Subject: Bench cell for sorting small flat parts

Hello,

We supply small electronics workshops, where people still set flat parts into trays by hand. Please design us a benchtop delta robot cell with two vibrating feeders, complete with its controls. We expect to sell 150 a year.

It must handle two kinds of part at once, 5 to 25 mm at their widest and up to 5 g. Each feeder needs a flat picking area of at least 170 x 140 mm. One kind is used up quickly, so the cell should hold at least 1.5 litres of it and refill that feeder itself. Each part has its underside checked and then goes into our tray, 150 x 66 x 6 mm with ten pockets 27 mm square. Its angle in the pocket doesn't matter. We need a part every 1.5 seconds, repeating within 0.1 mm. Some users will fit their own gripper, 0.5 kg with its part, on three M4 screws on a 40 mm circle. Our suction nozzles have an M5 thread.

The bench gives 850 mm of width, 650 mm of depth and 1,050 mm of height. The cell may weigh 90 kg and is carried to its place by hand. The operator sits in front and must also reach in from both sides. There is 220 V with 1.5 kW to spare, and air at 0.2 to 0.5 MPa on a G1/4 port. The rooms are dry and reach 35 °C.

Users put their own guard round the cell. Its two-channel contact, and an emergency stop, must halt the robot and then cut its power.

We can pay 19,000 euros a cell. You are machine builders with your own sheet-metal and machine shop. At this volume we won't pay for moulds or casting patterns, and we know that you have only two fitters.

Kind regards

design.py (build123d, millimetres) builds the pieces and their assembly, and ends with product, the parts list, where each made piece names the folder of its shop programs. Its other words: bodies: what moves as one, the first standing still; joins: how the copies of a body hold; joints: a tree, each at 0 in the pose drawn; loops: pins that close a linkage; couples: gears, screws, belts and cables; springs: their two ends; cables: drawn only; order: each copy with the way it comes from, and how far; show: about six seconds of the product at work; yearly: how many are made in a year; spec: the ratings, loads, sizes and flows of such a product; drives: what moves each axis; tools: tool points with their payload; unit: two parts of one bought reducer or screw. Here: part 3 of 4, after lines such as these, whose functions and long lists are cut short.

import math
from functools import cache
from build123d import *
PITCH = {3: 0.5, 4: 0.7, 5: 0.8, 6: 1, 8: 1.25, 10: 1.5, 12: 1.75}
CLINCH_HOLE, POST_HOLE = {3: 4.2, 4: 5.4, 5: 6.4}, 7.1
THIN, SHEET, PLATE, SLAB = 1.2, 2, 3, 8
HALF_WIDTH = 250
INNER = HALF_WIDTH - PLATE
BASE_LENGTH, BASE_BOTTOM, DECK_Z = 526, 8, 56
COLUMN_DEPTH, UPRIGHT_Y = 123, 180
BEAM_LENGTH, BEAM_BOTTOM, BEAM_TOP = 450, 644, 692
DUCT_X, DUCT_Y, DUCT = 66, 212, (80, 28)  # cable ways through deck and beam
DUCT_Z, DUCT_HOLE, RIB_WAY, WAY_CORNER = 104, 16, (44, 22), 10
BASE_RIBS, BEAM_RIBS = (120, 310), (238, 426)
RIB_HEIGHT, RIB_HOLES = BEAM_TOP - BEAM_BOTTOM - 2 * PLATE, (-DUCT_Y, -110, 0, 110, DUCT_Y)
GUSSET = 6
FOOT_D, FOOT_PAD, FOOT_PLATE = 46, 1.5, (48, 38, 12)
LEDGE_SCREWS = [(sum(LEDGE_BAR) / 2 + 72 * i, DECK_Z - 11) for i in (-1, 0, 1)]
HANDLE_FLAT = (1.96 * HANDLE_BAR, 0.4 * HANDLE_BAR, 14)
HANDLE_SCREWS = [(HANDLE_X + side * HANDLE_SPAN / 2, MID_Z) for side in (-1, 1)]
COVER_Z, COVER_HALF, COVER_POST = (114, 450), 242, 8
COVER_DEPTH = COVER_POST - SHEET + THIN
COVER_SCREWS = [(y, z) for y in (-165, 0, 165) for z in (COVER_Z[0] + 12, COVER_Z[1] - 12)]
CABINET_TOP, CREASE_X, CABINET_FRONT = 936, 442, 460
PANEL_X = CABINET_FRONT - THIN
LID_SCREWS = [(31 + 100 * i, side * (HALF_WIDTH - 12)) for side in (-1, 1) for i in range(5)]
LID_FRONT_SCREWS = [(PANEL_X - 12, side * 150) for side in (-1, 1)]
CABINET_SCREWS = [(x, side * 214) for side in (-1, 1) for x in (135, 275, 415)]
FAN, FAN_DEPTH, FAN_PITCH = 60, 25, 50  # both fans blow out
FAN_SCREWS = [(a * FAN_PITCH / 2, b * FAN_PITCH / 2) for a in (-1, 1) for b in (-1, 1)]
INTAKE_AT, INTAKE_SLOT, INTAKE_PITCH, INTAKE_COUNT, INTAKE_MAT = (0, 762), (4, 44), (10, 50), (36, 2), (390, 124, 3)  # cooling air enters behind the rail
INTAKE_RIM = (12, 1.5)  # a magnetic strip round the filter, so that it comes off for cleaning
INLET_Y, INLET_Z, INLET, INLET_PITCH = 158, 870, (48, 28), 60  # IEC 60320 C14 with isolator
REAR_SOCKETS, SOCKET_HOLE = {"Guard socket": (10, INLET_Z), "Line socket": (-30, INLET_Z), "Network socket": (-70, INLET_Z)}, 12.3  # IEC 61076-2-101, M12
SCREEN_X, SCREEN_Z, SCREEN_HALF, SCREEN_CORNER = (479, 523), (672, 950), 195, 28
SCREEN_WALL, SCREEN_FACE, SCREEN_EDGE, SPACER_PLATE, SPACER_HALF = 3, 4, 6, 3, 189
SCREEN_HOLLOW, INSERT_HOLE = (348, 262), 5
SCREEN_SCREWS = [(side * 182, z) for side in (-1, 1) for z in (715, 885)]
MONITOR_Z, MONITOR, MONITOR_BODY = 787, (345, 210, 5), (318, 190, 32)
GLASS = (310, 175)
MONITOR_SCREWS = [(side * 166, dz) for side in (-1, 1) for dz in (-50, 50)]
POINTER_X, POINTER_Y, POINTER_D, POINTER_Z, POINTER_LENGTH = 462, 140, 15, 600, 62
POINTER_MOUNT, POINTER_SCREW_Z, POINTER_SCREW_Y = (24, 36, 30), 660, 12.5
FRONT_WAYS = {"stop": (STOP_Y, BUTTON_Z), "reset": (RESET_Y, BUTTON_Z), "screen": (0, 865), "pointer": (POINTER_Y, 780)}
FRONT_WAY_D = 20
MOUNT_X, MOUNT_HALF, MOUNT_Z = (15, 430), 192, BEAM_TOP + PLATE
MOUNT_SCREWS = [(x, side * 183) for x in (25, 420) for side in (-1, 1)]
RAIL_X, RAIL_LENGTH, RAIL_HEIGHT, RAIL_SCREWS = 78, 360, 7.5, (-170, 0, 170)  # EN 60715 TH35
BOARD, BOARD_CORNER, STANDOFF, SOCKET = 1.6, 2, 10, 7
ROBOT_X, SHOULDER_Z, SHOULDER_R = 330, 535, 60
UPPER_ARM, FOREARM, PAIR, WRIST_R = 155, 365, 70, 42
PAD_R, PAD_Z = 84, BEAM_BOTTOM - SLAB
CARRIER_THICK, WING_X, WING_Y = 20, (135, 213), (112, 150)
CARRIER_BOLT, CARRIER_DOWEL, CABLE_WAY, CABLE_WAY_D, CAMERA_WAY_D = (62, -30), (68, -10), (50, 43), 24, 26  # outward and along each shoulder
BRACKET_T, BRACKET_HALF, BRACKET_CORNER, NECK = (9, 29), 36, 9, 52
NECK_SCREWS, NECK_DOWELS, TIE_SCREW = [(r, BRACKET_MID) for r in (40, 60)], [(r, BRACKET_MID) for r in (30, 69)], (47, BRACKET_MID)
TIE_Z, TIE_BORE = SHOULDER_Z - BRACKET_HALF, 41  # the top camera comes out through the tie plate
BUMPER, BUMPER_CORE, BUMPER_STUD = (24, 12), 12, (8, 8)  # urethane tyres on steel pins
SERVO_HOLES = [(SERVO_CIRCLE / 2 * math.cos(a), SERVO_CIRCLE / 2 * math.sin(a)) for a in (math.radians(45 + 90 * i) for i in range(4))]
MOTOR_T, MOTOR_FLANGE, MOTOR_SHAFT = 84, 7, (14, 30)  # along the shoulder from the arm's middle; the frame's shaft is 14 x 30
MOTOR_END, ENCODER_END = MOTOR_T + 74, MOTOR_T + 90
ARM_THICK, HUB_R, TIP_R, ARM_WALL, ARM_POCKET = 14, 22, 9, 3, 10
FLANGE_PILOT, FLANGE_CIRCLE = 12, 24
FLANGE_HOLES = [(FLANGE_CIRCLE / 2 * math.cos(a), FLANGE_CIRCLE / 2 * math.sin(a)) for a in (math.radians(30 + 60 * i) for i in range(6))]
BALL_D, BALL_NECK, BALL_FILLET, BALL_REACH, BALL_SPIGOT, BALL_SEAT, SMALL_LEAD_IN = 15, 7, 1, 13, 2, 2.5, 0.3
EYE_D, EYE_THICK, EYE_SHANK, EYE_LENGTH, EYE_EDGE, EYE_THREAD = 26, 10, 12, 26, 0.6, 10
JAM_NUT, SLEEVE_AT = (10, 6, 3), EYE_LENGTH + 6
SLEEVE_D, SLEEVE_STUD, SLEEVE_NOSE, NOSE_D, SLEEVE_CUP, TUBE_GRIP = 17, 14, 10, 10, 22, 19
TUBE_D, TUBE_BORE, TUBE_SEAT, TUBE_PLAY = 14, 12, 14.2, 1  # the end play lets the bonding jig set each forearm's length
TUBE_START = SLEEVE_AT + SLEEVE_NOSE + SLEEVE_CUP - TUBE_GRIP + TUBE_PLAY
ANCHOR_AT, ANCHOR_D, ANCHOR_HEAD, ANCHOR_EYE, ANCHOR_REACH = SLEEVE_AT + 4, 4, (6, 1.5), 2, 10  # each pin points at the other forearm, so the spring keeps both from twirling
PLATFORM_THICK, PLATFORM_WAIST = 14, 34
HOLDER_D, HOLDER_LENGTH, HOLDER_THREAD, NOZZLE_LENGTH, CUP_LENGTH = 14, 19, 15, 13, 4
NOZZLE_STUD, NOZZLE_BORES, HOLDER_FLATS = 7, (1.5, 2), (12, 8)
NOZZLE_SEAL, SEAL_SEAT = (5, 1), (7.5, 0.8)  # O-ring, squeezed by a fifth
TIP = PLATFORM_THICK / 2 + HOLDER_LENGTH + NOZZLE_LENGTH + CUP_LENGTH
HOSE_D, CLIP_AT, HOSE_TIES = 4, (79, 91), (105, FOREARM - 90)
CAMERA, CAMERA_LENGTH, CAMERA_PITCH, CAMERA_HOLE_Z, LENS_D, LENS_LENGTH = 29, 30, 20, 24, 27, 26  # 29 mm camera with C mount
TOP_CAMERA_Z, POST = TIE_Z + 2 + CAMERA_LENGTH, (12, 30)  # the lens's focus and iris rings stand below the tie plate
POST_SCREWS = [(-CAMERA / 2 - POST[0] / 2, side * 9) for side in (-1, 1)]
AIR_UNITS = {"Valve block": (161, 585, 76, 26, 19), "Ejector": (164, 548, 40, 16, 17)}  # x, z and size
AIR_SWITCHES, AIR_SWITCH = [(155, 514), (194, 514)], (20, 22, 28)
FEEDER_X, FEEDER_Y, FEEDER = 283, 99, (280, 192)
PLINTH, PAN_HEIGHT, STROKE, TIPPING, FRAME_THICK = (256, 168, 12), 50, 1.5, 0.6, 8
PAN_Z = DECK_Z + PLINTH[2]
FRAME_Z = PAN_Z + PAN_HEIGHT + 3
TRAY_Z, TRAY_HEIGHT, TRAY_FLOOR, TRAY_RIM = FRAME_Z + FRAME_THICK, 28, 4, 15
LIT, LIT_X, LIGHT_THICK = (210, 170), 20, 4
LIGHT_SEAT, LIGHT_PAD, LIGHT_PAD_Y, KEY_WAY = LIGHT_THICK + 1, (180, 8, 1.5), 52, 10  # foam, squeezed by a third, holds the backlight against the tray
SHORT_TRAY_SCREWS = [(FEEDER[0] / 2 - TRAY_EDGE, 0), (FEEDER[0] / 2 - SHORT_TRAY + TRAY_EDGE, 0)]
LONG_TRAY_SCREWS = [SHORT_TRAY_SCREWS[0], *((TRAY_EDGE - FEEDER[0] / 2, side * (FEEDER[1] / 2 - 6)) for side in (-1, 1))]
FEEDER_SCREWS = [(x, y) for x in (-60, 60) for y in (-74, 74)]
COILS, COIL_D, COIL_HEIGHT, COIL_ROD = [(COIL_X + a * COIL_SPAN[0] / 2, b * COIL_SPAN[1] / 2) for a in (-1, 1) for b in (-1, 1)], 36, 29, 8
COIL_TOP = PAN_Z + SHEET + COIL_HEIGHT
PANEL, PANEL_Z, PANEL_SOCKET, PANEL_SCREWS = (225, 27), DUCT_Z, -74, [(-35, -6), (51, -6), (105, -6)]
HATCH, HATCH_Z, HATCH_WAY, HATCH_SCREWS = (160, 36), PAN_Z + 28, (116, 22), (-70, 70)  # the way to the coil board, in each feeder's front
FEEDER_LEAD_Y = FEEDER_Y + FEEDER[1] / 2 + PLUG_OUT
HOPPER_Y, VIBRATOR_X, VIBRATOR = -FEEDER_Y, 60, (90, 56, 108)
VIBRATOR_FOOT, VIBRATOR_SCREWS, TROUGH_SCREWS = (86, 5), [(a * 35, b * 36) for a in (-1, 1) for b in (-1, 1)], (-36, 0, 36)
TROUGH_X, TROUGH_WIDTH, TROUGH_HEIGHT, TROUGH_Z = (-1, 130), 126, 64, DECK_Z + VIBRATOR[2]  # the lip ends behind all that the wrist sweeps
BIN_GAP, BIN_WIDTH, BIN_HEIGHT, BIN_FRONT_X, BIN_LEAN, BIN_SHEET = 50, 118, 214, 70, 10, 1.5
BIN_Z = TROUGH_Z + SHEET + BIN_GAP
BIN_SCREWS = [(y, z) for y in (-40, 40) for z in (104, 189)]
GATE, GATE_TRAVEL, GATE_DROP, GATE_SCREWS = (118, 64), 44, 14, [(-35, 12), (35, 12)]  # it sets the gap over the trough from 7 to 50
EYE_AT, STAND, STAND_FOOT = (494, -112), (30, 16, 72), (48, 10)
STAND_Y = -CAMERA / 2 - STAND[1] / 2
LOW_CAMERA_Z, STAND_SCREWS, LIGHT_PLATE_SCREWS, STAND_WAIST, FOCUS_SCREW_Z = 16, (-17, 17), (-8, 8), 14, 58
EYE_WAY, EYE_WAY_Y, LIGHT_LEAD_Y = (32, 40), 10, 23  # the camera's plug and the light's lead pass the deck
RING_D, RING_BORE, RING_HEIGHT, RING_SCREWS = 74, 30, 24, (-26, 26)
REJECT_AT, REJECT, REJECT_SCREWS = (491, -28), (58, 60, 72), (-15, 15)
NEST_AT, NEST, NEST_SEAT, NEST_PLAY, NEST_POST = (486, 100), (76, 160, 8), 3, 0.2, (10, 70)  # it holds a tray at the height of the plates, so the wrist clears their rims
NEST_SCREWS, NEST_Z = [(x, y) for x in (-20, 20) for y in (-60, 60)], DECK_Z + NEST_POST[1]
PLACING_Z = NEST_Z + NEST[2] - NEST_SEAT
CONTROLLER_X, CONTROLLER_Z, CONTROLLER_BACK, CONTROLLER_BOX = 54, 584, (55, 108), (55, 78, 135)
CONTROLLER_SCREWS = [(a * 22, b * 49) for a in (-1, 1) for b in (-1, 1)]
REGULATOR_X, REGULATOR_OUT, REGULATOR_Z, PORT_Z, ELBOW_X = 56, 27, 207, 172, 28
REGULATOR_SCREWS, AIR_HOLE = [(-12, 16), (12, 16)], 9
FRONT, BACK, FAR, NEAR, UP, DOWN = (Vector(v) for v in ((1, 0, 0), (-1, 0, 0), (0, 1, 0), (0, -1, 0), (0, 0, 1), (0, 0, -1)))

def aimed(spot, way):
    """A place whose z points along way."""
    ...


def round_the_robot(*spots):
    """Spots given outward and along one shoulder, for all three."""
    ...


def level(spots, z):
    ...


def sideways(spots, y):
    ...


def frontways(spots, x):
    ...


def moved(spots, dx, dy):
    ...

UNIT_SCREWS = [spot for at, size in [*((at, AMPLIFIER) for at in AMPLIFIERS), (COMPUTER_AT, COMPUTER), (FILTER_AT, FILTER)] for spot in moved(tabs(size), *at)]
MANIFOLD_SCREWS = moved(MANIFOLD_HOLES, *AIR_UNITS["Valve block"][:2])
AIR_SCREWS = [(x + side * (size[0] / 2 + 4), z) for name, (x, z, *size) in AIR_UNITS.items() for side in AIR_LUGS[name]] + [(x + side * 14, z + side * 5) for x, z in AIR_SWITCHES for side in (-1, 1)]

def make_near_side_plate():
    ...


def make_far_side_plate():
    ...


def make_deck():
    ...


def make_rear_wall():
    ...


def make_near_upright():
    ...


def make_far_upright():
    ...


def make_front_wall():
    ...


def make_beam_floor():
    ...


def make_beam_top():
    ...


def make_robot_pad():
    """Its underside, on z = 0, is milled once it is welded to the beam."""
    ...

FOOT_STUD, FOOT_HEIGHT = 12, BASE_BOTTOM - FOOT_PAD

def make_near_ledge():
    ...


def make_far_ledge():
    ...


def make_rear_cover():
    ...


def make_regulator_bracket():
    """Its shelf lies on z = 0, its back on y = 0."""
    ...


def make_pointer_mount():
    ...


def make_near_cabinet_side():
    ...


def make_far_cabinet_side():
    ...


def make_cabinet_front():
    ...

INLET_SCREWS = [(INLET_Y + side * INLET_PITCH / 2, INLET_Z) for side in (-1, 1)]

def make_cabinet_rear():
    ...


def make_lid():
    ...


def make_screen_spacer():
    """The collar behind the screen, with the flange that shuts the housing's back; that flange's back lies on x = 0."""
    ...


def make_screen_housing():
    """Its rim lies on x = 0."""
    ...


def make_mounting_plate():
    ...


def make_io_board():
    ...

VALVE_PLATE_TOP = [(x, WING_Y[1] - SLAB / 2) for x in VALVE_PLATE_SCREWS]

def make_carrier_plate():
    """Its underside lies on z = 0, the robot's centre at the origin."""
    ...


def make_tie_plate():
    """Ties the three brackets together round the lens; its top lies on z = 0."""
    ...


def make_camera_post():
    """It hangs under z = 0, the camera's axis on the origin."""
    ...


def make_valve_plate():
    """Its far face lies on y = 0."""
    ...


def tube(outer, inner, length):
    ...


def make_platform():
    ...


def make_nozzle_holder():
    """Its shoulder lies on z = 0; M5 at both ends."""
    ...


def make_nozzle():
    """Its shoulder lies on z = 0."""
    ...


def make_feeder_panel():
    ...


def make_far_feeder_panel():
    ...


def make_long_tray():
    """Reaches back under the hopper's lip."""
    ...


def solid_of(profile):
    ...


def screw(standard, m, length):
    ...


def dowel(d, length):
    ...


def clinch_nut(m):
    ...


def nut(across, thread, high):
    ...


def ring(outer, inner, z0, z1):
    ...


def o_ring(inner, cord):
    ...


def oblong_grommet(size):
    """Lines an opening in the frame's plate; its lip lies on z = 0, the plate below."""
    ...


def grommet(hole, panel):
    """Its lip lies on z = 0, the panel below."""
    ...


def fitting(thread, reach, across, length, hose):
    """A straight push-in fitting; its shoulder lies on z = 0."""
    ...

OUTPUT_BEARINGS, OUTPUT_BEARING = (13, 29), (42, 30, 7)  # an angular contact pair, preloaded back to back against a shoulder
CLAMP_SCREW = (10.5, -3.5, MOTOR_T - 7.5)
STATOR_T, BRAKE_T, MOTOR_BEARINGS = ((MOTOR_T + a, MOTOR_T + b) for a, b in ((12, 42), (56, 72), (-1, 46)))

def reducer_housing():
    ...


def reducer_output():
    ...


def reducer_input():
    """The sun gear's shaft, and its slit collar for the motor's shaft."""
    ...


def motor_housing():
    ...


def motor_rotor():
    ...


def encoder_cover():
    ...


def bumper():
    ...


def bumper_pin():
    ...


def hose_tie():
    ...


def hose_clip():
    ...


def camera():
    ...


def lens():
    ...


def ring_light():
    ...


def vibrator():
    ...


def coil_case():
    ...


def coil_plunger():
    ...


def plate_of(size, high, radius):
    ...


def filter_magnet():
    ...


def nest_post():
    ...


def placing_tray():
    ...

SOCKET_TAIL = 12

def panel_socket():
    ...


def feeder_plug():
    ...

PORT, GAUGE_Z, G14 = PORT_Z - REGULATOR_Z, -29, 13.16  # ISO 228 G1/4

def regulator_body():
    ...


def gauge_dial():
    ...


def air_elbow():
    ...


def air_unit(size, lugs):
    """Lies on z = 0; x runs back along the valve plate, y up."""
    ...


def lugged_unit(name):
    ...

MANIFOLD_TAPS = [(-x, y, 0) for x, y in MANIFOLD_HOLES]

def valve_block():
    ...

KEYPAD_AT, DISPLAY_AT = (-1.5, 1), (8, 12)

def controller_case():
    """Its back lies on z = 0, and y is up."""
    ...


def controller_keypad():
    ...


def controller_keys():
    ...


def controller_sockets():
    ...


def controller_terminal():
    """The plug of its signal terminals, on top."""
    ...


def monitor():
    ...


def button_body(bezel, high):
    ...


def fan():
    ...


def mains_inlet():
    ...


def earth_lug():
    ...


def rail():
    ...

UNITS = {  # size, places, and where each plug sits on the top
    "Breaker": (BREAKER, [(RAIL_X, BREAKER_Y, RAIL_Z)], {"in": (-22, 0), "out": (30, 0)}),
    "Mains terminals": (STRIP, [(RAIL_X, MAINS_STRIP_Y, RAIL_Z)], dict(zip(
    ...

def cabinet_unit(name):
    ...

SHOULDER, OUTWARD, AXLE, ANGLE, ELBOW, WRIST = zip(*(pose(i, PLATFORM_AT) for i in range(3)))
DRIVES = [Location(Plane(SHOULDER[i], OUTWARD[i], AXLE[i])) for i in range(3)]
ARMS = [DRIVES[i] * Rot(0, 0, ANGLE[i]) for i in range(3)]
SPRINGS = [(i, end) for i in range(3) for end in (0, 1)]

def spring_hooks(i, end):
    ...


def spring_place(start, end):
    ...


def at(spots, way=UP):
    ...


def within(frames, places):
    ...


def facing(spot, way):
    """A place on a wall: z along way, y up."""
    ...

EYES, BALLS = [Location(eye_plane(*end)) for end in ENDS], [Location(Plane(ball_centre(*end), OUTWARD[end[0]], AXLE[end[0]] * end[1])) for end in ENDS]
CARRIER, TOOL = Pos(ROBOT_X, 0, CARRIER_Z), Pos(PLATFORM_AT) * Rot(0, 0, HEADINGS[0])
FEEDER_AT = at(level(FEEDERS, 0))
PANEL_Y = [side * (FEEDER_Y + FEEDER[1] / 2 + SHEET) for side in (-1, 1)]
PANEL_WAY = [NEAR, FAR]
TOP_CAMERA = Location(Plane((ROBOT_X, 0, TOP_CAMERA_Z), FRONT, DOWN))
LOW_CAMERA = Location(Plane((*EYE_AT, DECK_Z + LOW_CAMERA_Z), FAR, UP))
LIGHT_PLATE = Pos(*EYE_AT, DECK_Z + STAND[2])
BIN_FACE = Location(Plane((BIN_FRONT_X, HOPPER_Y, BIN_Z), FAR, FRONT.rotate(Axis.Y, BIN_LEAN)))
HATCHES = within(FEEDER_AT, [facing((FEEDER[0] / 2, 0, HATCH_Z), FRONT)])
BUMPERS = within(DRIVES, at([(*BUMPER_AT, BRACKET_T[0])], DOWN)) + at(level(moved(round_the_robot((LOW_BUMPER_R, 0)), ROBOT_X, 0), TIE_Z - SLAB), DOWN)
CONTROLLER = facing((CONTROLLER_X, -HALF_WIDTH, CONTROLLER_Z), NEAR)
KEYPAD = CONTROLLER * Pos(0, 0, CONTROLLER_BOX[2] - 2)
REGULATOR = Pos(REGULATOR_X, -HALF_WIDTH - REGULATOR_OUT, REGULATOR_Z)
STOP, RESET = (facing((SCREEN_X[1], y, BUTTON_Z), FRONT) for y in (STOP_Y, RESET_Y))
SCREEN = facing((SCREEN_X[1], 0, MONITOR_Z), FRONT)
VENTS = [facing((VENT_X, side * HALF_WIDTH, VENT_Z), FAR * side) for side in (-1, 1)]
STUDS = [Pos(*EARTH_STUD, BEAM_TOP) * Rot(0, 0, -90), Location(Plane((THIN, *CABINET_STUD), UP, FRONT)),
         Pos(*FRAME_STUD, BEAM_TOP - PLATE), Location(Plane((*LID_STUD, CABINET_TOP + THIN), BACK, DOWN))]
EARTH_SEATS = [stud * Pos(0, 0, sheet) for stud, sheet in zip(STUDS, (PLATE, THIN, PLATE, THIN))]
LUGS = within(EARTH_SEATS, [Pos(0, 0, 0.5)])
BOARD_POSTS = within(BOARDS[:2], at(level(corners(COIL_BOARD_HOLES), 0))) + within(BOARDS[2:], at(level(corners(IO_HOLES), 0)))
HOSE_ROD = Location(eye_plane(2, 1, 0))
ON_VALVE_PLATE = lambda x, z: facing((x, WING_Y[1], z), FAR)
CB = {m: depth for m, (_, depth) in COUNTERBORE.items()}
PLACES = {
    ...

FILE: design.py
    "Upper arm": ARMS, "Cross pin": within(ARMS, [Pos(UPPER_ARM, 0, 0)]) + [Location(Plane(WRIST[i], OUTWARD[i], AXLE[i])) for i in range(3)],
    "Rod end": EYES, "Ball cup": EYES, "Rod end ball": BALLS,
    "Sleeve": within(EYES, [Pos(SLEEVE_AT, 0, 0) * Rot(0, 90, 0) * Rot(0, 0, 90)]), "Spring pin": within(EYES, [Pos(ANCHOR_AT, 0, 0) * Rot(180, 0, 0)]),
    "Forearm spring": [spring_place(*spring_hooks(i, end)) for i, end in SPRINGS],
    "Platform": [TOOL], "Nozzle holder": [TOOL * Pos(0, 0, -PLATFORM_THICK / 2)], "Nozzle": [TOOL * Pos(0, 0, -PLATFORM_THICK / 2 - HOLDER_LENGTH)],
    "Plinth": within(FEEDER_AT, [Pos(0, 0, DECK_Z)]), "Feeder pan": within(FEEDER_AT, [Pos(0, 0, PAN_Z)]),
    "Feeder panel": [Pos(FEEDER_X, PANEL_Y[0] + SHEET, PANEL_Z)], "Far feeder panel": [Pos(FEEDER_X, PANEL_Y[1] - SHEET, PANEL_Z)], "Feeder hatch": HATCHES,
    "Tray frame": within(FEEDER_AT, [Pos(0, 0, FRAME_Z)]),
    "Long tray": [FEEDER_AT[0] * Pos(0, 0, TRAY_Z)], "Short tray": [FEEDER_AT[1] * Pos(0, 0, TRAY_Z)], "Tray spring": within(FEEDER_AT, at(level(COILS, COIL_TOP))),
    "Trough": [Pos(VIBRATOR_X, HOPPER_Y, TROUGH_Z)], "Trough back": [Pos(TROUGH_X[0], HOPPER_Y, TROUGH_Z)],

    "Bin front": [BIN_FACE], "Bin back": [Pos(0, HOPPER_Y, BIN_Z)], "Gate": [BIN_FACE * Pos(0, -GATE_DROP, BIN_SHEET)], "Nest": [Pos(*NEST_AT, NEST_Z)],
    "Camera stand": [Pos(EYE_AT[0], EYE_AT[1] + STAND_Y, DECK_Z)], "Light plate": [LIGHT_PLATE], "Reject bin": [Pos(*REJECT_AT, DECK_Z)],
    # bought
    **{name: DRIVES for name in ("Reducer housing", "Output seal", "Reducer input", "Motor housing", "Motor stator", "Motor rotor", "Front rotor bearing", "Rear rotor bearing",
                                 "Brake", "Encoder", "Encoder cover")},
    "Reducer output": ARMS, "Output bearing": within(DRIVES, [Pos(0, 0, t) for t in OUTPUT_BEARINGS]),
    "Bumper": BUMPERS, "Bumper pin": BUMPERS,
    "Jam nut": within(EYES, [Pos(EYE_LENGTH, 0, 0) * Rot(0, 90, 0)]), "Forearm tube": within(EYES[::2], [Pos(TUBE_START, 0, 0) * Rot(0, 90, 0)]),
    "Hose tie": within([HOSE_ROD], [Pos(x, 0, 0) * Rot(0, 90, 0) for x in HOSE_TIES]), "Hose clip": within(ARMS[2:], [Pos(x, 0, ARM_THICK / 2) for x in CLIP_AT]),
    "Suction cup": [TOOL * Pos(0, 0, -TIP)], "Nozzle seal": [TOOL * Pos(0, 0, SEAL_SEAT[1] / 2 - PLATFORM_THICK / 2 - HOLDER_LENGTH)],
    "Nozzle fitting": [TOOL * Pos(0, 0, HOLDER_THREAD - PLATFORM_THICK / 2)],
    "Top camera": [TOP_CAMERA], "Low camera": [LOW_CAMERA], "Lens": within([TOP_CAMERA, LOW_CAMERA], [Pos(0, 0, CAMERA_LENGTH)]),
    "Ring light": [LIGHT_PLATE * Pos(0, 0, PLATE)], "Ring diffuser": [LIGHT_PLATE * Pos(0, 0, PLATE)], "Pointer": [Pos(POINTER_X, POINTER_Y, POINTER_Z)],
    "Vibrator": [Pos(VIBRATOR_X, HOPPER_Y, DECK_Z)], "Nest post": at(level(moved(NEST_SCREWS, *NEST_AT), DECK_Z)), "Placing tray": [Pos(*NEST_AT, PLACING_Z)],
    **{name: within(FEEDER_AT, at(level(COILS, PAN_Z + SHEET))) for name in ("Coil case", "Coil plunger")},
    "Backlight": within(FEEDER_AT, [Pos(LIT_X, 0, TRAY_Z - LIGHT_THICK)]), "Light pad": within(FEEDER_AT, at([(LIT_X, side * LIGHT_PAD_Y, TRAY_Z - LIGHT_SEAT) for side in (-1, 1)])),
    "Socket nut": [Location(Plane((FEEDER_X + PANEL_SOCKET, y - way.Y * 2 * SHEET, PANEL_Z), FRONT, -way)) for y, way in zip(PANEL_Y, PANEL_WAY)],
    **{name: [Location(Plane((FEEDER_X + PANEL_SOCKET, y, PANEL_Z), FRONT, way)) for y, way in zip(PANEL_Y, PANEL_WAY)] for name in ("Feeder socket", "Feeder plug")},
    **{name: [REGULATOR] for name in ("Regulator body", "Regulator nut", "Filter bowl", "Filter element", "Drain cock")},
    "Gauge dial": [REGULATOR * facing((0, -39, GAUGE_Z), NEAR)], "Air inlet": [REGULATOR * aimed((-20, 0, PORT), BACK)],
    "Air elbow": [REGULATOR * Location(Plane((20, 0, PORT), FAR, FRONT))],
    **{name: [ON_VALVE_PLATE(x, z)] for name, (x, z, *_) in AIR_UNITS.items()}, "Air switch": [ON_VALVE_PLATE(*spot) for spot in AIR_SWITCHES],
    "Controller case": [CONTROLLER], "Controller keypad": [KEYPAD], "Controller display": [KEYPAD * Pos(*DISPLAY_AT)], "Controller keys": [KEYPAD * Pos(0, 0, 1)],
    "Controller sockets": [CONTROLLER * Pos(0, -3 - CONTROLLER_BOX[1] / 2, 0)], "Controller terminal": [CONTROLLER * Pos(0, CONTROLLER_BOX[1] / 2 - 3, 0)],
    "Monitor": [SCREEN], "Touch glass": [SCREEN * Pos(0, 0, MONITOR[2] - 1.5)], "Stop body": [STOP], "Stop collar": [STOP], "Stop mushroom": [STOP], "Reset body": [RESET], "Reset cap": [RESET],
    "Button nut": within([STOP, RESET], [Pos(0, 0, -SCREEN_FACE) * Rot(180, 0, 0)]),
    "Fan": within(VENTS, [Pos(0, 0, -THIN) * Rot(180, 0, 0)]), "Mains inlet": [facing((THIN, INLET_Y, INLET_Z), BACK)], "Rail": [Pos(RAIL_X, 0, MOUNT_Z)],
    **{name: at(places) for name, (_, places, _) in UNITS.items()},
    **{name: [facing((THIN, *spot), BACK)] for name, spot in REAR_SOCKETS.items()}, "Cabinet nut": at(frontways(REAR_SOCKETS.values(), 2 * THIN), FRONT),
    "Filter magnet": [facing((THIN, *INTAKE_AT), BACK)], "Intake filter": [facing((THIN - INTAKE_RIM[1], *INTAKE_AT), BACK)],
    "Cabinet grommet": at(frontways(FRONT_WAYS.values(), PANEL_X - THIN), BACK),
    "Deck grommet": [Pos(EYE_AT[0], EYE_AT[1] + EYE_WAY_Y, DECK_Z)],
    "Earth stud": STUDS, "Earth washer": EARTH_SEATS, "Earth lug": LUGS, "Earth nut": within(LUGS, [Pos(0, 0, 0.8)]),
    "Standoff": within(BOARD_POSTS, [Pos(0, 0, -STANDOFF)]),
    "Cover post": at(frontways(COVER_SCREWS, SHEET), BACK),
    "Screen insert": at(frontways(SCREEN_SCREWS, SCREEN_X[0] + SPACER_PLATE), BACK),
    "Carrier dowel": within([CARRIER], at(level(round_the_robot(CARRIER_DOWEL)[:2], CARRIER_THICK - 9))),
    "Bracket dowel": within([CARRIER], at(level(round_the_robot(*NECK_DOWELS), -6))), "Arm dowel": within(ARMS, [Pos(FLANGE_CIRCLE / 2, 0, ARM_THICK / 2 - 5)]),
    "Grommet": at([(COLUMN_DEPTH, side * FEEDER_LEAD_Y, DUCT_Z) for side in (-1, 1)], FRONT) + at([(VIBRATOR_X, -UPRIGHT_Y, DUCT_Z)], FAR),
    "Air grommet": at([(REGULATOR_X + ELBOW_X, -HALF_WIDTH, PORT_Z)], NEAR), "Cable bush": within([CARRIER], at(level(round_the_robot(CABLE_WAY), 0), DOWN)),
    "Duct grommet": at([(DUCT_X, side * DUCT_Y, z) for z in (BEAM_BOTTOM + PLATE, BEAM_TOP) for side in (-1, 1)]) + [Pos(DUCT_X, -DUCT_Y, DECK_Z - PLATE) * Rot(180, 0, 0)],
    "Rib grommet": [facing((x, RIB_HOLES[1], DECK_Z - PLATE - RIB_HEIGHT / 2), BACK) for x in BASE_RIBS] + [facing((BEAM_RIBS[0], RIB_HOLES[3], (BEAM_BOTTOM + BEAM_TOP) / 2), BACK)],
    "Fan screw": within(VENTS, at(level(FAN_SCREWS, -THIN - FAN_DEPTH), DOWN)),
}

SCREWS = {  # standard, thread, length, and where the heads bear; those of the robot, feeders and hopper are set with threadlocker
    "Ledge screw": ("ISO4017", 6, 20, at(sideways(LEDGE_SCREWS, GUSSET - INNER), FAR) + at(sideways(LEDGE_SCREWS, INNER - GUSSET), NEAR)),
    "Handle screw": ("ISO7380", 5, 10, [p for side in (-1, 1) for p in at(sideways(HANDLE_SCREWS, side * (HALF_WIDTH + HANDLE_FLAT[1])), FAR * side)]),
    "Cover screw": ("ISO7380", 4, 6, at(frontways(COVER_SCREWS, -COVER_DEPTH), BACK)),
    "Controller screw": ("ISO7380", 4, 8, within([CONTROLLER], at(level(CONTROLLER_SCREWS, 3)))),
    "Regulator screw": ("ISO7380", 4, 8, at(sideways(moved(REGULATOR_SCREWS, REGULATOR_X, REGULATOR_Z), -HALF_WIDTH - PLATE), NEAR)),
    "Vibrator screw": ("ISO4762", 5, 10, at(level(moved(VIBRATOR_SCREWS, VIBRATOR_X, HOPPER_Y), DECK_Z + VIBRATOR_FOOT[1]))),
    "Trough screw": ("ISO10642", 3, 8, at([(VIBRATOR_X + x, HOPPER_Y, TROUGH_Z + SHEET - 0.03) for x in TROUGH_SCREWS])),
    "Bin screw": ("ISO7380", 4, 6, at(frontways(moved(BIN_SCREWS, HOPPER_Y, BIN_Z), 0), BACK)),
    "Gate screw": ("ISO7380", 4, 6, within([BIN_FACE], at(level(GATE_SCREWS, 2 * BIN_SHEET)))),
    "Carrier bolt": ("ISO4762", 8, 20, within([CARRIER], at(level(round_the_robot(CARRIER_BOLT), CB[8]), DOWN))),
    "Bracket screw": ("ISO4762", 6, 25, within([CARRIER], at(level(round_the_robot(*NECK_SCREWS), CARRIER_THICK - CB[6])))),
    "Tie screw": ("ISO4762", 4, 14, at(level(moved(round_the_robot(TIE_SCREW), ROBOT_X, 0), TIE_Z - SLAB), DOWN)),
    "Reducer screw": ("ISO4762", 5, 25, within(DRIVES, at(level(SERVO_HOLES, BRACKET_T[0] + CB[5]), DOWN))),
    "Motor screw": ("ISO4762", 4, 16, within(DRIVES, at(level(SERVO_HOLES, MOTOR_T + MOTOR_FLANGE)))),
    "Clamp screw": ("ISO4762", 3, 12, within(DRIVES, at([CLAMP_SCREW], NEAR))),
    "Arm screw": ("ISO4762", 4, 16, within(ARMS, at(level(FLANGE_HOLES, CB[4] - ARM_THICK / 2), DOWN))),
    "Joint screw": ("ISO4762", 4, 25, within(BALLS, [Pos(0, 0, BALL_SEAT)])),
    "Post screw": ("ISO4762", 5, 25, within([CARRIER], at(level(POST_SCREWS, CARRIER_THICK - CB[5])))),
    "Top camera screw": ("ISO4762", 3, 12, within([TOP_CAMERA], at([(CB[3] - CAMERA / 2 - POST[0], side * CAMERA_PITCH / 2, CAMERA_HOLE_Z) for side in (-1, 1)], BACK))),
    "Low camera screw": ("ISO4762", 3, 16, within([LOW_CAMERA], at([(CB[3] - CAMERA / 2 - STAND[1], side * CAMERA_PITCH / 2, CAMERA_HOLE_Z) for side in (-1, 1)], BACK))),
    "Valve plate screw": ("ISO4762", 3, 25, at(level(VALVE_PLATE_TOP, PAD_Z - CB[3]))),
    "Valve screw": ("ISO4762", 3, 8, at(sideways(AIR_SCREWS, WING_Y[1] + 3), FAR)),
    "Manifold screw": ("ISO7380", 3, 16, at(sideways(MANIFOLD_SCREWS, WING_Y[1] - SLAB), NEAR)),
    "Feeder screw": ("ISO4762", 5, 20, within(FEEDER_AT, at(level(FEEDER_SCREWS, PAN_Z + SHEET)))),
    "Coil screw": ("ISO4762", 5, 8, within(FEEDER_AT, at(level(COILS, PAN_Z), DOWN))),
    "Frame screw": ("ISO10642", 4, 10, within(FEEDER_AT, at(level(COILS, TRAY_Z - LIGHT_SEAT - 0.04)))),
    "Tray screw": ("ISO4762", 4, 30, [frame * Pos(*spot, TRAY_Z + TRAY_HEIGHT - CB[4]) for frame, spots in zip(FEEDER_AT, (LONG_TRAY_SCREWS, SHORT_TRAY_SCREWS)) for spot in spots]),
    "Board screw": ("ISO7380", 3, 6, within(BOARD_POSTS, [Pos(0, 0, BOARD)])),
    "Panel screw": ("ISO7380", 4, 8, [p for y, way in zip(PANEL_Y, PANEL_WAY) for p in at(sideways(moved(PANEL_SCREWS, FEEDER_X, PANEL_Z), y), way)]),
    "Hatch screw": ("ISO7380", 3, 6, within(HATCHES, at([(along, 0, THIN) for along in HATCH_SCREWS]))),
    "Focus screw": ("ISO4762", 3, 20, at([(EYE_AT[0], EYE_AT[1] - LENS_D / 2 - 20, DECK_Z + FOCUS_SCREW_Z)], NEAR)),
    "Nest screw": ("ISO10642", 5, 12, at(level(moved(NEST_SCREWS, *NEST_AT), PLACING_Z - 0.05))),
    "Nest post screw": ("ISO4762", 5, 12, at(level(moved(NEST_SCREWS, *NEST_AT), DECK_Z - PLATE), DOWN)),
    "Stand screw": ("ISO4762", 4, 8, at(level(moved([(x, STAND_Y) for x in STAND_SCREWS], *EYE_AT), DECK_Z - PLATE), DOWN)),
    "Light plate screw": ("ISO10642", 3, 8, within([LIGHT_PLATE], at([(x, STAND_Y, PLATE - 0.03) for x in LIGHT_PLATE_SCREWS]))),
    "Ring light screw": ("ISO7380", 3, 8, within([LIGHT_PLATE], at([(x, 0, 0) for x in RING_SCREWS], DOWN))),
    "Reject screw": ("ISO4762", 4, 6, at(level(moved([(x, 0) for x in REJECT_SCREWS], *REJECT_AT), DECK_Z))),
    "Mount screw": ("ISO4762", 3, 30, at([(BEAM_LENGTH + POINTER_MOUNT[0], POINTER_Y + side * POINTER_SCREW_Y, POINTER_SCREW_Z) for side in (-1, 1)], FRONT)),
    "Pointer screw": ("ISO4762", 3, 5, at([(POINTER_X + POINTER_D / 2 + 5, POINTER_Y, POINTER_SCREW_Z - 10)], FRONT)),
    "Cabinet screw": ("ISO7380", 5, 8, at(level(CABINET_SCREWS, BEAM_TOP + THIN))),
    "Plate screw": ("ISO4762", 5, 8, at(level(MOUNT_SCREWS, MOUNT_Z))),
    "Unit screw": ("ISO4762", 4, 8, at(level(UNIT_SCREWS, MOUNT_Z + 2))),
    "Rail screw": ("ISO7380", 4, 6, at([(RAIL_X, y, MOUNT_Z + 1) for y in RAIL_SCREWS])),
    "Lid screw": ("ISO4762", 4, 6, at(level(LID_SCREWS + LID_FRONT_SCREWS, CABINET_TOP + THIN))),
    "Screen screw": ("ISO4762", 4, 30, at(frontways(SCREEN_SCREWS, PANEL_X - THIN), BACK)),
    "Monitor screw": ("ISO4762", 3, 8, within([SCREEN], at(level(MONITOR_SCREWS, -SCREEN_FACE), DOWN))),
    "Inlet screw": ("ISO7380", 3, 6, at(frontways(INLET_SCREWS, THIN - 3), BACK)),
}
PLACES |= {name: places for name, (*_, places) in SCREWS.items()}

SIDES, CABINET_SIDES, PANS = ["Near side plate-1", "Far side plate-1"], ["Near cabinet side-1", "Far cabinet side-1"], ["Feeder pan-1", "Feeder pan-2"]
GRIPS = {  # screws that end in self-clinching nuts: what lies between head and nut, and the sheets that share the nuts
    "Handle screw": (HANDLE_FLAT[1] + PLATE, SIDES), "Controller screw": (3 + PLATE, SIDES[:1]), "Regulator screw": (2 * PLATE, SIDES[:1]),
    "Feeder screw": (SHEET + PLINTH[2] + PLATE, ["Deck-1"]), "Vibrator screw": (VIBRATOR_FOOT[1] + PLATE, ["Deck-1"]), "Reject screw": (PLATE, ["Deck-1"]),
    "Cabinet screw": (THIN + PLATE, ["Beam top-1"]), "Plate screw": (2 * PLATE, ["Beam top-1"]),
    "Unit screw": (2 + PLATE, ["Mounting plate-1"]), "Rail screw": (1 + PLATE, ["Mounting plate-1"]),
    "Bin screw": (SHEET + BIN_SHEET, ["Bin back-1"]), "Gate screw": (2 * BIN_SHEET, ["Bin front-1"]),
    "Panel screw": (2 * SHEET, PANS), "Hatch screw": (THIN + SHEET, PANS), "Inlet screw": (3 + THIN, ["Cabinet rear-1"]),
    "Lid screw": (2 * THIN, [CABINET_SIDES[y > 0] for _, y in LID_SCREWS] + ["Cabinet front-1"] * len(LID_FRONT_SCREWS)),
}
NUTS_IN = {}
for name, (grip, sheets) in GRIPS.items():
    _, m, _, heads = SCREWS[name]
    nuts = PLACES.setdefault(f"M{m} clinch nut", [])
    for i, head in enumerate(heads):
        nuts.append(head * aimed(DOWN * grip, DOWN))
        NUTS_IN.setdefault(sheets[i * len(sheets) // len(heads)], []).append(f"M{m} clinch nut-{len(nuts)}")


def thread(male, d, pitch, spots, way, length):
    return [{"male": male, "d": d, "pitch": pitch, "from": Vector(spot), "to": Vector(spot) + way * length} for spot in spots]


def tapped(m, spots, way, depth):
    return thread(False, m, PITCH[m], spots, way, depth)


def unit(shape, what, grams, material, finish, threads=None, **more):
    return shape, {"bought": what, "grams": grams, "material": material, "finish": finish, **({"threads": threads} if threads else {}), **more}


STEEL, STAINLESS, ALUMINIUM, BLACK, ORIGIN = "alloy steel 42CrMo4", "stainless steel 304", "aluminium 6061-T6", "#17171a paint", [(0, 0, 0)]
REDUCER = "planetary reducer, 60 mm frame, 20:1, for a 14 x 30 shaft, flange output on angular contact bearings, 1 arcmin"
MOTOR = "AC servo motor 220 V 200 W, 0.64 N m, 3000 rpm, with 24 V brake of 0.64 N m and batteryless 17-bit multi-turn absolute encoder"
STOP_PIN = "urethane-tyred steel stop pin 24 x 12 with M8 stud"
VOICE_COIL = "voice coil actuator without guide 24 V 7 W, 10 N, 3 mm stroke, 0.5 mm radial clearance"
FILTER_REGULATOR = "filter-regulator G1/4 with gauge, 0.05 to 0.85 MPa"
HOPPER_CONTROLLER, AIR_FILTER = "vibratory feeder controller 220 V 60 W", "foam air filter mat with a rim of magnet strip, cut to size"
RING_LIGHT, TOUCH_MONITOR = "red LED ring light 24 V 4 W", "14 inch panel touch monitor 24 V 12 W"
STOP_BUTTON, RESET_BUTTON = "22 mm emergency stop switch, two normally closed contacts, 24 V", "22 mm push button switch, one normally open contact, 24 V"
CAMERA_THREADS = tapped(3, [(-CAMERA / 2, side * CAMERA_PITCH / 2, CAMERA_HOLE_Z) for side in (-1, 1)], FRONT, 4.5) + thread(False, 25.4, 0.794, [(0, 0, CAMERA_LENGTH)], DOWN, 4.2)
BRIGHT_SCREWS = ("Joint screw", "Handle screw", "Regulator screw", "Tray screw", "Cover screw", "Focus screw", "Hatch screw", "Manifold screw")
BUTTON_THREAD = thread(True, 22, 1, ORIGIN, DOWN, 14)
SOCKET_THREAD, COUPLING_THREAD = thread(True, 12, 1, ORIGIN, DOWN, SOCKET_TAIL), thread(True, 12, 1, [(0, 0, 2)], UP, 7)

BOUGHT = {  # shape, and what is ordered
    "Reducer housing": unit(reducer_housing, REDUCER, 740, STEEL, BLACK, tapped(5, level(SERVO_HOLES, BRACKET_T[1]), UP, 13) + tapped(4, level(SERVO_HOLES, MOTOR_T), DOWN, 12)),
    "Reducer output": unit(reducer_output, REDUCER, 320, STEEL, "steel", tapped(4, level(FLANGE_HOLES, ARM_THICK / 2), UP, 9)),
    "Reducer input": unit(reducer_input, REDUCER, 70, STEEL, "steel", tapped(3, [(CLAMP_SCREW[0], 0.5, CLAMP_SCREW[2])], FAR, 9)),
    "Output bearing": unit(lambda: ring(*OUTPUT_BEARING[:2], 0, OUTPUT_BEARING[2]), REDUCER, 26, "bearing steel 100Cr6", "steel"),
    "Output seal": unit(lambda: ring(OUTPUT_BEARING[0], 35.2, BRACKET_T[0] + 0.5, OUTPUT_BEARINGS[0] - 0.5), REDUCER, 2, "rubber NBR", "black rubber"),
    "Motor housing": unit(motor_housing, MOTOR, 330, ALUMINIUM, "#222225 paint"),
    "Motor stator": unit(lambda: ring(48, 27, *STATOR_T), MOTOR, 290, "copper", "copper"),
    "Motor rotor": unit(motor_rotor, MOTOR, 190, STEEL, "steel"),
    "Front rotor bearing": unit(lambda: ring(32, 15, MOTOR_BEARINGS[0], MOTOR_BEARINGS[0] + 9), MOTOR, 30, "bearing steel 100Cr6", "steel"),
    "Rear rotor bearing": unit(lambda: ring(26, 10, MOTOR_BEARINGS[1], MOTOR_BEARINGS[1] + 8), MOTOR, 19, "bearing steel 100Cr6", "steel"),
    "Brake": unit(lambda: ring(46, 8.2, *BRAKE_T), MOTOR, 200, STEEL, "zinc steel"),
    "Encoder": unit(lambda: ring(44, 8.2, MOTOR_END + 1, ENCODER_END - 5), MOTOR, 25, "PBT-GF30", "green plastic"),
    "Encoder cover": unit(encoder_cover, MOTOR, 35, "PA6-GF30", "#17171a plastic"),
    "Bumper": unit(bumper, STOP_PIN, 5, "TPU", "black rubber"),
    "Bumper pin": unit(bumper_pin, STOP_PIN, 13, STEEL, "blackened steel", thread(True, BUMPER_STUD[0], PITCH[BUMPER_STUD[0]], ORIGIN, DOWN, BUMPER_STUD[1])),
    "Forearm tube": unit(lambda: tube(TUBE_D, TUBE_BORE, FOREARM - 2 * TUBE_START), "roll-wrapped carbon fibre tube 14 x 12, cut to length", 18, "carbon fibre", "#0c0c0d plastic"),
    "Hose tie": unit(hose_tie, "cable tie 2.5 x 100", 0.3, "PA6", "black plastic"),
    "Hose clip": unit(hose_clip, "self-adhesive clip for 4 mm tube", 0.6, "PA6", "black plastic"),
    "Suction cup": unit(lambda: solid_of([(1.9, 0), (2.3, 0), (2, 1.5), (2.2, CUP_LENGTH), (1.3, CUP_LENGTH), (1.3, 1.5), (0.75, 1.5), (0.75, 1)]), "suction cup 4 mm for a 3 mm spigot", 0.1, "rubber NBR", "black rubber"),
    "Nozzle fitting": unit(lambda: fitting(5, 4, 9, 14, HOSE_D), "push-in fitting M5 for 4 mm tube", 3, "brass C360", "nickel", thread(True, 5, 0.8, ORIGIN, DOWN, 4)),
    "Top camera": unit(camera, "12 megapixel USB3 camera, 1/1.7 inch, C mount, 5 V 3 W", 55, ALUMINIUM, BLACK, CAMERA_THREADS),
    "Low camera": unit(camera, "1.3 megapixel USB3 camera, C mount, 5 V 2 W", 55, ALUMINIUM, BLACK, CAMERA_THREADS),
    "Lens": unit(lens, "C-mount lens 6 mm, 1/1.7 inch, focusing from 50 mm", 50, ALUMINIUM, BLACK, thread(True, 25.4, 0.794, ORIGIN, DOWN, 3.5)),
    "Ring light": unit(ring_light, RING_LIGHT, 130, ALUMINIUM, "#202023 paint", tapped(3, [(x, 0, 0) for x in RING_SCREWS], UP, 7)),
    "Ring diffuser": unit(lambda: solid_of([(RING_BORE / 2, 8), (RING_BORE / 2 + 1.5, 8), (27, RING_HEIGHT), (25.5, RING_HEIGHT)]), RING_LIGHT, 4, "PC", "#f02a12 plastic"),
    "Pointer": unit(lambda: dowel(POINTER_D, POINTER_LENGTH), "laser pointer module 24 V 0.5 W, class 2", 25, ALUMINIUM, "#c41414 paint"),
    "Vibrator": unit(vibrator, "electromagnetic linear vibrator 220 V 25 W", 1900, "cast iron", "#2a2a2d paint", tapped(3, [(x, 0, VIBRATOR[2]) for x in TROUGH_SCREWS], DOWN, 10)),
    "Coil case": unit(coil_case, VOICE_COIL, 135, "mild steel S235", "zinc steel", tapped(5, ORIGIN, UP, 7)),
    "Coil plunger": unit(coil_plunger, VOICE_COIL, 30, "copper", "copper", tapped(4, [(0, 0, FRAME_Z - PAN_Z - SHEET)], DOWN, 10)),
    "Backlight": unit(lambda: plate_of(LIT, LIGHT_THICK, 7), "LED backlight panel 210 x 170, 24 V 7 W", 180, "acrylic", "white plastic"),
    "Light pad": unit(lambda: plate_of(LIGHT_PAD[:2], LIGHT_PAD[2], 0), "self-adhesive foam tape 8 x 1.5, cut to length", 0.4, "foam", "black rubber"),
    "Feeder socket": unit(panel_socket, "M12 panel socket, 5 poles, 24 V 4 A", 12, "brass C360", "nickel", SOCKET_THREAD + COUPLING_THREAD),
    **{name: unit(panel_socket, f"M12 panel socket, {kind}", 12, "brass C360", "nickel", SOCKET_THREAD)
       for name, kind in zip(REAR_SOCKETS, ("8 poles, 24 V 2 A", "4 poles, 24 V 4 A", "D-coded for Ethernet"))},
    "Nest post": unit(nest_post, "hexagon spacer M5 x 70, female at both ends", 14, ALUMINIUM, "aluminium", tapped(5, ORIGIN, UP, 15) + tapped(5, [(0, 0, NEST_POST[1])], DOWN, 15)),
    "Placing tray": unit(placing_tray, "parts tray 150 x 66 with ten pockets", 38, "PS", "#d8dadc plastic", prop=True),
    "Feeder plug": unit(feeder_plug, "M12 angled plug, 5 poles, 24 V 4 A", 14, "TPU", "#17171a plastic", thread(False, 12, 1, [(0, 0, 2.2)], UP, 7.5)),
    "Regulator body": unit(regulator_body, FILTER_REGULATOR, 210, "aluminium A380", BLACK,
                           thread(True, 30, 1.5, ORIGIN, UP, 11) + thread(False, G14, 1.337, [(-20, 0, PORT)], FRONT, 10) + thread(False, G14, 1.337, [(20, 0, PORT)], BACK, 10)),
    "Gauge dial": unit(gauge_dial, FILTER_REGULATOR, 3, "PC", "#dcdcdc plastic"),
    "Filter bowl": unit(lambda: solid_of([(0, -104), (15.5, -104, 7), (16, -66), (17, -66), (17, -50), (14, -50), (13.5, -102, 5), (0, -102)]), FILTER_REGULATOR, 18, "PC", "clear"),
    "Filter element": unit(lambda: ring(13, 6, -66, -50), FILTER_REGULATOR, 8, "sintered bronze", "brass"),
    "Drain cock": unit(lambda: solid_of([(0, -123), (2.5, -123), (2.5, -114), (4, -114), (4, -110), (5.5, -110), (5.5, -104), (0, -104)]), FILTER_REGULATOR, 6, "brass C360", "nickel"),
    "Regulator nut": unit(lambda: ring(36, 30, PLATE, 11), "ring nut M30 x 1.5", 4, "acetal (POM)", "#e01818 plastic", thread(False, 30, 1.5, [(0, 0, PLATE)], UP, 8)),
    "Air inlet": unit(lambda: fitting(G14, 8, 14, 12, 8), "push-in fitting G1/4 for 8 mm tube", 12, "PBT-GF30", "#17171a plastic", thread(True, G14, 1.337, ORIGIN, DOWN, 8)),
    "Air elbow": unit(air_elbow, "swivel elbow G1/4 for 6 mm tube", 14, "PBT-GF30", "#17171a plastic", thread(True, G14, 1.337, ORIGIN, DOWN, 8)),
    "Valve block": unit(valve_block, "manifold with suction and blow-off solenoid valves 24 V 2 W", 100, ALUMINIUM, BLACK, tapped(3, MANIFOLD_TAPS, UP, 10)),
    "Ejector": unit(lambda: lugged_unit("Ejector"), "vacuum ejector with filter and silencer", 30, ALUMINIUM, BLACK),
    "Air switch": unit(lambda: air_unit(AIR_SWITCH, [(14, -5), (-14, 5)]), "pressure and vacuum sensor 24 V 0.5 W", 25, "PBT-GF30", "#17171a plastic"),

    "Controller case": unit(controller_case, HOPPER_CONTROLLER, 520, ALUMINIUM, "#f08a0c paint"),
    "Controller keypad": unit(controller_keypad, HOPPER_CONTROLLER, 4, "PC", "#85878c plastic"),
    "Controller display": unit(lambda: plate_of((20, 12), 1, 0), HOPPER_CONTROLLER, 1, "PC", "#c80c14 plastic"),
    "Controller keys": unit(controller_keys, HOPPER_CONTROLLER, 1, "silicone", "#dedede plastic"),
    "Controller sockets": unit(controller_sockets, HOPPER_CONTROLLER, 15, "PA6-GF30 V0", "#17171a plastic"),
    "Controller terminal": unit(controller_terminal, HOPPER_CONTROLLER, 3, "PA6 V0", "#9cb424 plastic"),
    "Monitor": unit(monitor, TOUCH_MONITOR, 1250, ALUMINIUM, BLACK, tapped(3, level(MONITOR_SCREWS, 0), UP, 4.6)),
    "Touch glass": unit(lambda: plate_of(GLASS, 1.5, 2), TOUCH_MONITOR, 200, "glass", "#0b1420 plastic"),
    "Stop body": unit(lambda: button_body(30, 7), STOP_BUTTON, 45, "PA6-GF30 V0", "#17171a plastic", BUTTON_THREAD),
    "Stop collar": unit(lambda: ring(30, 18, 7, 12), STOP_BUTTON, 3, "PA6", "#e8e020 plastic"),
    "Stop mushroom": unit(lambda: solid_of([(0, 7), (9, 7), (9, 12), (14, 12), (15, 26), (20.5, 26, 1), (20.5, 32, 1.5), (10, 35, 25), (0, 35)]), STOP_BUTTON, 12, "PA6", "#e01414 plastic"),
    "Reset body": unit(lambda: button_body(28, 5), RESET_BUTTON, 35, "PA6-GF30 V0", "#17171a plastic", BUTTON_THREAD),
    "Reset cap": unit(lambda: solid_of([(0, 5), (12, 5), (12, 20, 3), (0, 20)]), RESET_BUTTON, 5, "PA6", "#d8d020 plastic"),
    "Button nut": unit(lambda: nut(26, 22, 5), "locking ring M22 x 1", 3, "PA6-GF30", "black plastic", thread(False, 22, 1, ORIGIN, UP, 5)),
    "Fan": unit(fan, "exhaust fan 60 x 25, 24 V 3 W, 40 m3/h, 55 Pa", 62, "PBT-GF30 V0", "black plastic"),
    "Intake filter": unit(lambda: plate_of(INTAKE_MAT[:2], INTAKE_MAT[2], 4), AIR_FILTER, 5, "foam", "#2a2a2c plastic"),
    "Filter magnet": unit(filter_magnet, AIR_FILTER, 60, "ferrite magnet", "#2a2a2c plastic"),
    "Mains inlet": unit(mains_inlet, "IEC C14 inlet with fuse and two-pole isolator switch 250 V 10 A", 40, "PA6-GF30 V0", "black plastic"),
    "Rail": unit(rail, "DIN rail TH35 x 7.5, cut to length", 125, "galvanised steel DX51D", "zinc steel"),
    **{name: unit(lambda name=name: cabinet_unit(name), *rest) for name, rest in {
        "Breaker": ("two-pole circuit breaker C10, 230 V 10 A", 230, "PA6-GF30 V0", "#e4e4e0 plastic"),
        "Mains terminals": ("rail terminal set L, N, PE, 230 V 24 A", 110, "PA6 V0", "#9a9c9e plastic"),
        "Contactor": ("contactor 230 V 9 A with mirror contact, coil 24 V 3 W", 320, "PA6-GF30 V0", "#4a4c50 plastic"),
        "Safety relay": ("two-channel safety relay 24 V 2 W with feedback loop, two instant and two delayed contacts of 6 A", 190, "PA6 V0", "#e8c81c plastic"),
        "Power supply": ("rail power supply 230 V to 24 V 6.5 A 150 W", 600, ALUMINIUM, "aluminium"),
        "DC terminals": ("rail terminal set 24 V 24 A, with a fuse in each branch", 120, "PA6 V0", "#3a64b0 plastic"),
        "Servo drive": ("EtherCAT servo drive 220 V 200 W, 1.6 A rated, 5.8 A peak, 24 V control supply, quick stop, safe torque off, brake output", 780, "PC-ABS V0", "#2c2e32 plastic"),
        "Computer": ("fanless vision and motion computer 24 V 45 W", 1300, ALUMINIUM, "#55585e paint"),
        "Mains filter": ("mains filter 250 V 10 A", 210, "steel DC01", "nickel")}.items()},
    "Grommet": unit(lambda: grommet(DUCT_HOLE, SHEET), "rubber grommet for a 16 mm hole", 1, "rubber EPDM", "black rubber"),
    "Cabinet grommet": unit(lambda: grommet(FRONT_WAY_D, THIN), "slit rubber grommet for a 20 mm hole", 1, "rubber CR", "black rubber"),
    "Air grommet": unit(lambda: grommet(AIR_HOLE, PLATE), "rubber grommet for a 9 mm hole", 0.5, "rubber EPDM", "black rubber"),
    **{name: unit(lambda size=size: oblong_grommet(size), "oblong rubber grommet for a {} x {} mm opening".format(*size), 2, "rubber EPDM", "black rubber")
       for name, size in (("Duct grommet", DUCT), ("Rib grommet", RIB_WAY), ("Deck grommet", EYE_WAY))},
    "Cable bush": unit(lambda: solid_of([(10, 1), (13, 1), (13, 0), (CABLE_WAY_D / 2 + 0.25, 0), (CABLE_WAY_D / 2 + 0.25, -11), (11.3, -12), (10, -12)]), "slit rubber cable grommet for a 24 mm bore", 2,
                       "rubber EPDM", "black rubber"),
    "Earth washer": unit(lambda: ring(8, 4.3, 0, 0.5), "toothed lock washer DIN 6797 A 4.3", 0.2, "spring steel", "zinc steel"),
    "Earth lug": unit(earth_lug, "ring terminal M4, 1.5 mm2", 1, "copper", "tin"),
    "Nozzle seal": (lambda: o_ring(*NOZZLE_SEAL), {"bought": "ORING {}x{}".format(*NOZZLE_SEAL)}),
    **{name: (lambda: nut(18, 12, 6), {"bought": "ISO4035 M12x1"}) for name in ("Socket nut", "Cabinet nut")},
    "Jam nut": (lambda: nut(*JAM_NUT), {"bought": "ISO4035 M6", "finish": "stainless steel"}),
    "Earth stud": (lambda: solid_of([(0, 0), (2, 0), (2, 11.5), (1.55, 12), (0, 12)]), {"bought": "STUD M4x12"}),
    "Earth nut": (lambda: nut(7, 4, 3.2), {"bought": "ISO4032 M4"}),
    "Standoff": (lambda: ring(CLINCH_HOLE[3], 3, 0, STANDOFF), {"bought": f"STANDOFF M3x{STANDOFF}"}),
    "Cover post": (lambda: ring(POST_HOLE, 4, 0, COVER_POST), {"bought": f"STANDOFF M4x{COVER_POST}"}),
    **{f"M{m} clinch nut": (lambda m=m: clinch_nut(m), {"bought": f"CLINCH M{m}"}) for m in CLINCH_HOLE},
    "Screen insert": (lambda: ring(INSERT_HOLE, 4, -8, 0), {"bought": "INSERT M4x8"}),
    "Carrier dowel": (lambda: dowel(6, 16), {"bought": "ISO2338 6x16"}),
    "Bracket dowel": (lambda: dowel(4, 12), {"bought": "ISO2338 4x12"}),
    "Arm dowel": (lambda: dowel(3, 10), {"bought": "ISO2338 3x10"}),
    "Foot pad": (lambda: solid_of([(0, -FOOT_PAD), (16.8, -FOOT_PAD), (20, 0), (0, 0)]), {"bought": f"FOOT 40x{FOOT_PAD}"}),
    "Fan screw": (lambda: solid_of([(0, -32), (0.3, -32), (1.45, -29.7), (1.45, 0), (2.75, 0), (2.75, 1.4), (1.8, 2.4), (0, 2.4)]), {"bought": "TAPPING 2.9x32"}),
    **{name: (lambda size=size: screw(*size[:3]), {"bought": "{} M{}x{}".format(*size), **({"finish": "stainless steel"} if name in BRIGHT_SCREWS else {})}) for name, size in SCREWS.items()},
}

WHITE, ANODISED, SATIN = "#eceae6 paint", "#141416 anodised aluminium", "#8a8a88 anodised aluminium"
S235, DC01 = "mild steel S235", "steel DC01"
FRAME = ["Near side plate", "Far side plate", "Deck", "Rear wall", "Near upright", "Far upright", "Front wall", "Rib", "Ledge bar", "Beam floor", "Beam top", "Robot pad", "Upper gusset", "Lower gusset", "Foot plate"]
MADE = {  # material and finish
    **{name: (S235, WHITE) for name in FRAME},
    **{name: (DC01, WHITE) for name in ("Near cabinet side", "Far cabinet side", "Cabinet front", "Cabinet rear", "Lid")},
    **{name: (ALUMINIUM, WHITE) for name in ("Foot", "Near ledge", "Far ledge")},
    **{name: (ALUMINIUM, ANODISED) for name in ("Carrier plate", "Drive bracket", "Tie plate", "Valve plate", "Pointer mount", "Plinth", "Tray frame", "Camera stand", "Light plate", "Camera post", "Upper arm")},
    **{name: ("stainless steel 303", "stainless steel") for name in ("Cross pin", "Spring pin", "Rod end ball")},
    **{name: (STAINLESS, "stainless steel") for name in ("Handle", "Tray spring")},
    **{name: (ALUMINIUM, SATIN) for name in ("Rod end", "Platform", "Nozzle holder", "Nest")},
    **{name: ("acetal (POM)", "#f1f0ee plastic") for name in ("Long tray", "Short tray", "Ball cup")},
    **{name: (DC01, "#323c58 paint") for name in ("Bin front", "Bin back", "Gate")},
    **{name: (STAINLESS, "blackened steel") for name in ("Trough", "Trough back")},
    **{name: ("aluminium 5052-H32", ANODISED) for name in ("Feeder pan", "Feeder hatch")},
    **{name: ("aluminium 5052-H32", "#4c4c4a anodised aluminium") for name in ("Feeder panel", "Far feeder panel")},
    **{name: ("FR4", "green plastic") for name in ("IO board", "Coil board")},
    "Sleeve": ("aluminium 7075-T6", SATIN), "Nozzle": ("free-cutting steel 11SMnPb30", "blackened steel"), "Rear cover": (DC01, "#b4b5b8 paint"),
    "Regulator bracket": (S235, "zinc steel"), "Forearm spring": ("spring steel", "steel"), "Mounting plate": ("aluminium 5052-H32", "aluminium"),
    "Vent cover": ("ABS V0", "#2a2a2c plastic"), "Screen spacer": ("ABS", "#77787b paint"), "Screen housing": ("ABS", "#2c2c2e paint"), "Reject bin": ("PETG", "clear"),
}
THREADS = {  # where two made pieces screw together
    "Foot": thread(True, 8, PITCH[8], [(0, 0, 3)], UP, FOOT_STUD - 3), "Foot plate": tapped(8, ORIGIN, UP, FOOT_PLATE[2]),
    "Sleeve": thread(True, 6, PITCH[6], [(0, 0, -2)], DOWN, SLEEVE_STUD - 2), "Rod end": tapped(6, [(EYE_LENGTH, 0, 0)], BACK, EYE_THREAD),
    "Platform": tapped(10, [(0, 0, -PLATFORM_THICK / 2)], UP, PLATFORM_THICK), "Nozzle": thread(True, 5, PITCH[5], [(0, 0, 1.5)], UP, NOZZLE_STUD - 1.5),
    "Nozzle holder": thread(True, 10, PITCH[10], [(0, 0, 3)], UP, HOLDER_THREAD - 3) + tapped(5, [(0, 0, -HOLDER_LENGTH)], UP, NOZZLE_STUD + 2) + tapped(5, [(0, 0, HOLDER_THREAD)], DOWN, 7),
}


def folder(name):
    return name.lower().replace(" ", "_")


@cache
def piece(name):
    return BOUGHT[name][0]() if name in BOUGHT else globals()[f"make_{folder(name)}"]()


if __name__ == "__main__":
    assembly = Compound(children=[
        PLACES["Near side plate"][0] * make_near_side_plate(),  # Near side plate-1
        PLACES["Far side plate"][0] * make_far_side_plate(),  # Far side plate-1
        PLACES["Deck"][0] * make_deck(),  # Deck-1
        PLACES["Rear wall"][0] * make_rear_wall(),  # Rear wall-1
        PLACES["Near upright"][0] * make_near_upright(),  # Near upright-1
        PLACES["Far upright"][0] * make_far_upright(),  # Far upright-1
        PLACES["Front wall"][0] * make_front_wall(),  # Front wall-1
        *[place * piece("Rib") for place in PLACES["Rib"]],  # Rib
        *[place * piece("Ledge bar") for place in PLACES["Ledge bar"]],  # Ledge bar
        PLACES["Beam floor"][0] * make_beam_floor(),  # Beam floor-1
        PLACES["Beam top"][0] * make_beam_top(),  # Beam top-1
        PLACES["Robot pad"][0] * make_robot_pad(),  # Robot pad-1
        *[place * piece("Upper gusset") for place in PLACES["Upper gusset"]],  # Upper gusset
        *[place * piece("Lower gusset") for place in PLACES["Lower gusset"]],  # Lower gusset
        *[place * piece("Foot plate") for place in PLACES["Foot plate"]],  # Foot plate
        *[place * piece("Foot") for place in PLACES["Foot"]],  # Foot
        *[place * piece("Foot pad") for place in PLACES["Foot pad"]],  # Foot pad
        PLACES["Near ledge"][0] * make_near_ledge(),  # Near ledge-1
        PLACES["Far ledge"][0] * make_far_ledge(),  # Far ledge-1
        *[place * piece("Handle") for place in PLACES["Handle"]],  # Handle
        PLACES["Rear cover"][0] * make_rear_cover(),  # Rear cover-1
        PLACES["Regulator bracket"][0] * make_regulator_bracket(),  # Regulator bracket-1
        PLACES["Pointer mount"][0] * make_pointer_mount(),  # Pointer mount-1
        PLACES["Near cabinet side"][0] * make_near_cabinet_side(),  # Near cabinet side-1
        PLACES["Far cabinet side"][0] * make_far_cabinet_side(),  # Far cabinet side-1
        PLACES["Cabinet front"][0] * make_cabinet_front(),  # Cabinet front-1
        PLACES["Cabinet rear"][0] * make_cabinet_rear(),  # Cabinet rear-1
        PLACES["Lid"][0] * make_lid(),  # Lid-1
        *[place * piece("Vent cover") for place in PLACES["Vent cover"]],  # Vent cover
        PLACES["Screen spacer"][0] * make_screen_spacer(),  # Screen spacer-1
        PLACES["Screen housing"][0] * make_screen_housing(),  # Screen housing-1
        PLACES["Mounting plate"][0] * make_mounting_plate(),  # Mounting plate-1
        PLACES["IO board"][0] * make_io_board(),  # IO board-1
        *[place * piece("Coil board") for place in PLACES["Coil board"]],  # Coil board
        PLACES["Carrier plate"][0] * make_carrier_plate(),  # Carrier plate-1
        *[place * piece("Drive bracket") for place in PLACES["Drive bracket"]],  # Drive bracket
        PLACES["Tie plate"][0] * make_tie_plate(),  # Tie plate-1
        PLACES["Camera post"][0] * make_camera_post(),  # Camera post-1
        PLACES["Valve plate"][0] * make_valve_plate(),  # Valve plate-1
        *[place * piece("Upper arm") for place in PLACES["Upper arm"]],  # Upper arm
        *[place * piece("Cross pin") for place in PLACES["Cross pin"]],  # Cross pin
        *[place * piece("Rod end ball") for place in PLACES["Rod end ball"]],  # Rod end ball
        *[place * piece("Rod end") for place in PLACES["Rod end"]],  # Rod end
        *[place * piece("Ball cup") for place in PLACES["Ball cup"]],  # Ball cup
        *[place * piece("Sleeve") for place in PLACES["Sleeve"]],  # Sleeve
        *[place * piece("Spring pin") for place in PLACES["Spring pin"]],  # Spring pin
        *[place * piece("Forearm spring") for place in PLACES["Forearm spring"]],  # Forearm spring
        PLACES["Platform"][0] * make_platform(),  # Platform-1
        PLACES["Nozzle holder"][0] * make_nozzle_holder(),  # Nozzle holder-1
        PLACES["Nozzle"][0] * make_nozzle(),  # Nozzle-1
        *[place * piece("Plinth") for place in PLACES["Plinth"]],  # Plinth
        *[place * piece("Feeder pan") for place in PLACES["Feeder pan"]],  # Feeder pan
        PLACES["Feeder panel"][0] * make_feeder_panel(),  # Feeder panel-1
        PLACES["Far feeder panel"][0] * make_far_feeder_panel(),  # Far feeder panel-1
        *[place * piece("Feeder hatch") for place in PLACES["Feeder hatch"]],  # Feeder hatch
        *[place * piece("Tray frame") for place in PLACES["Tray frame"]],  # Tray frame
        PLACES["Long tray"][0] * make_long_tray(),  # Long tray-1
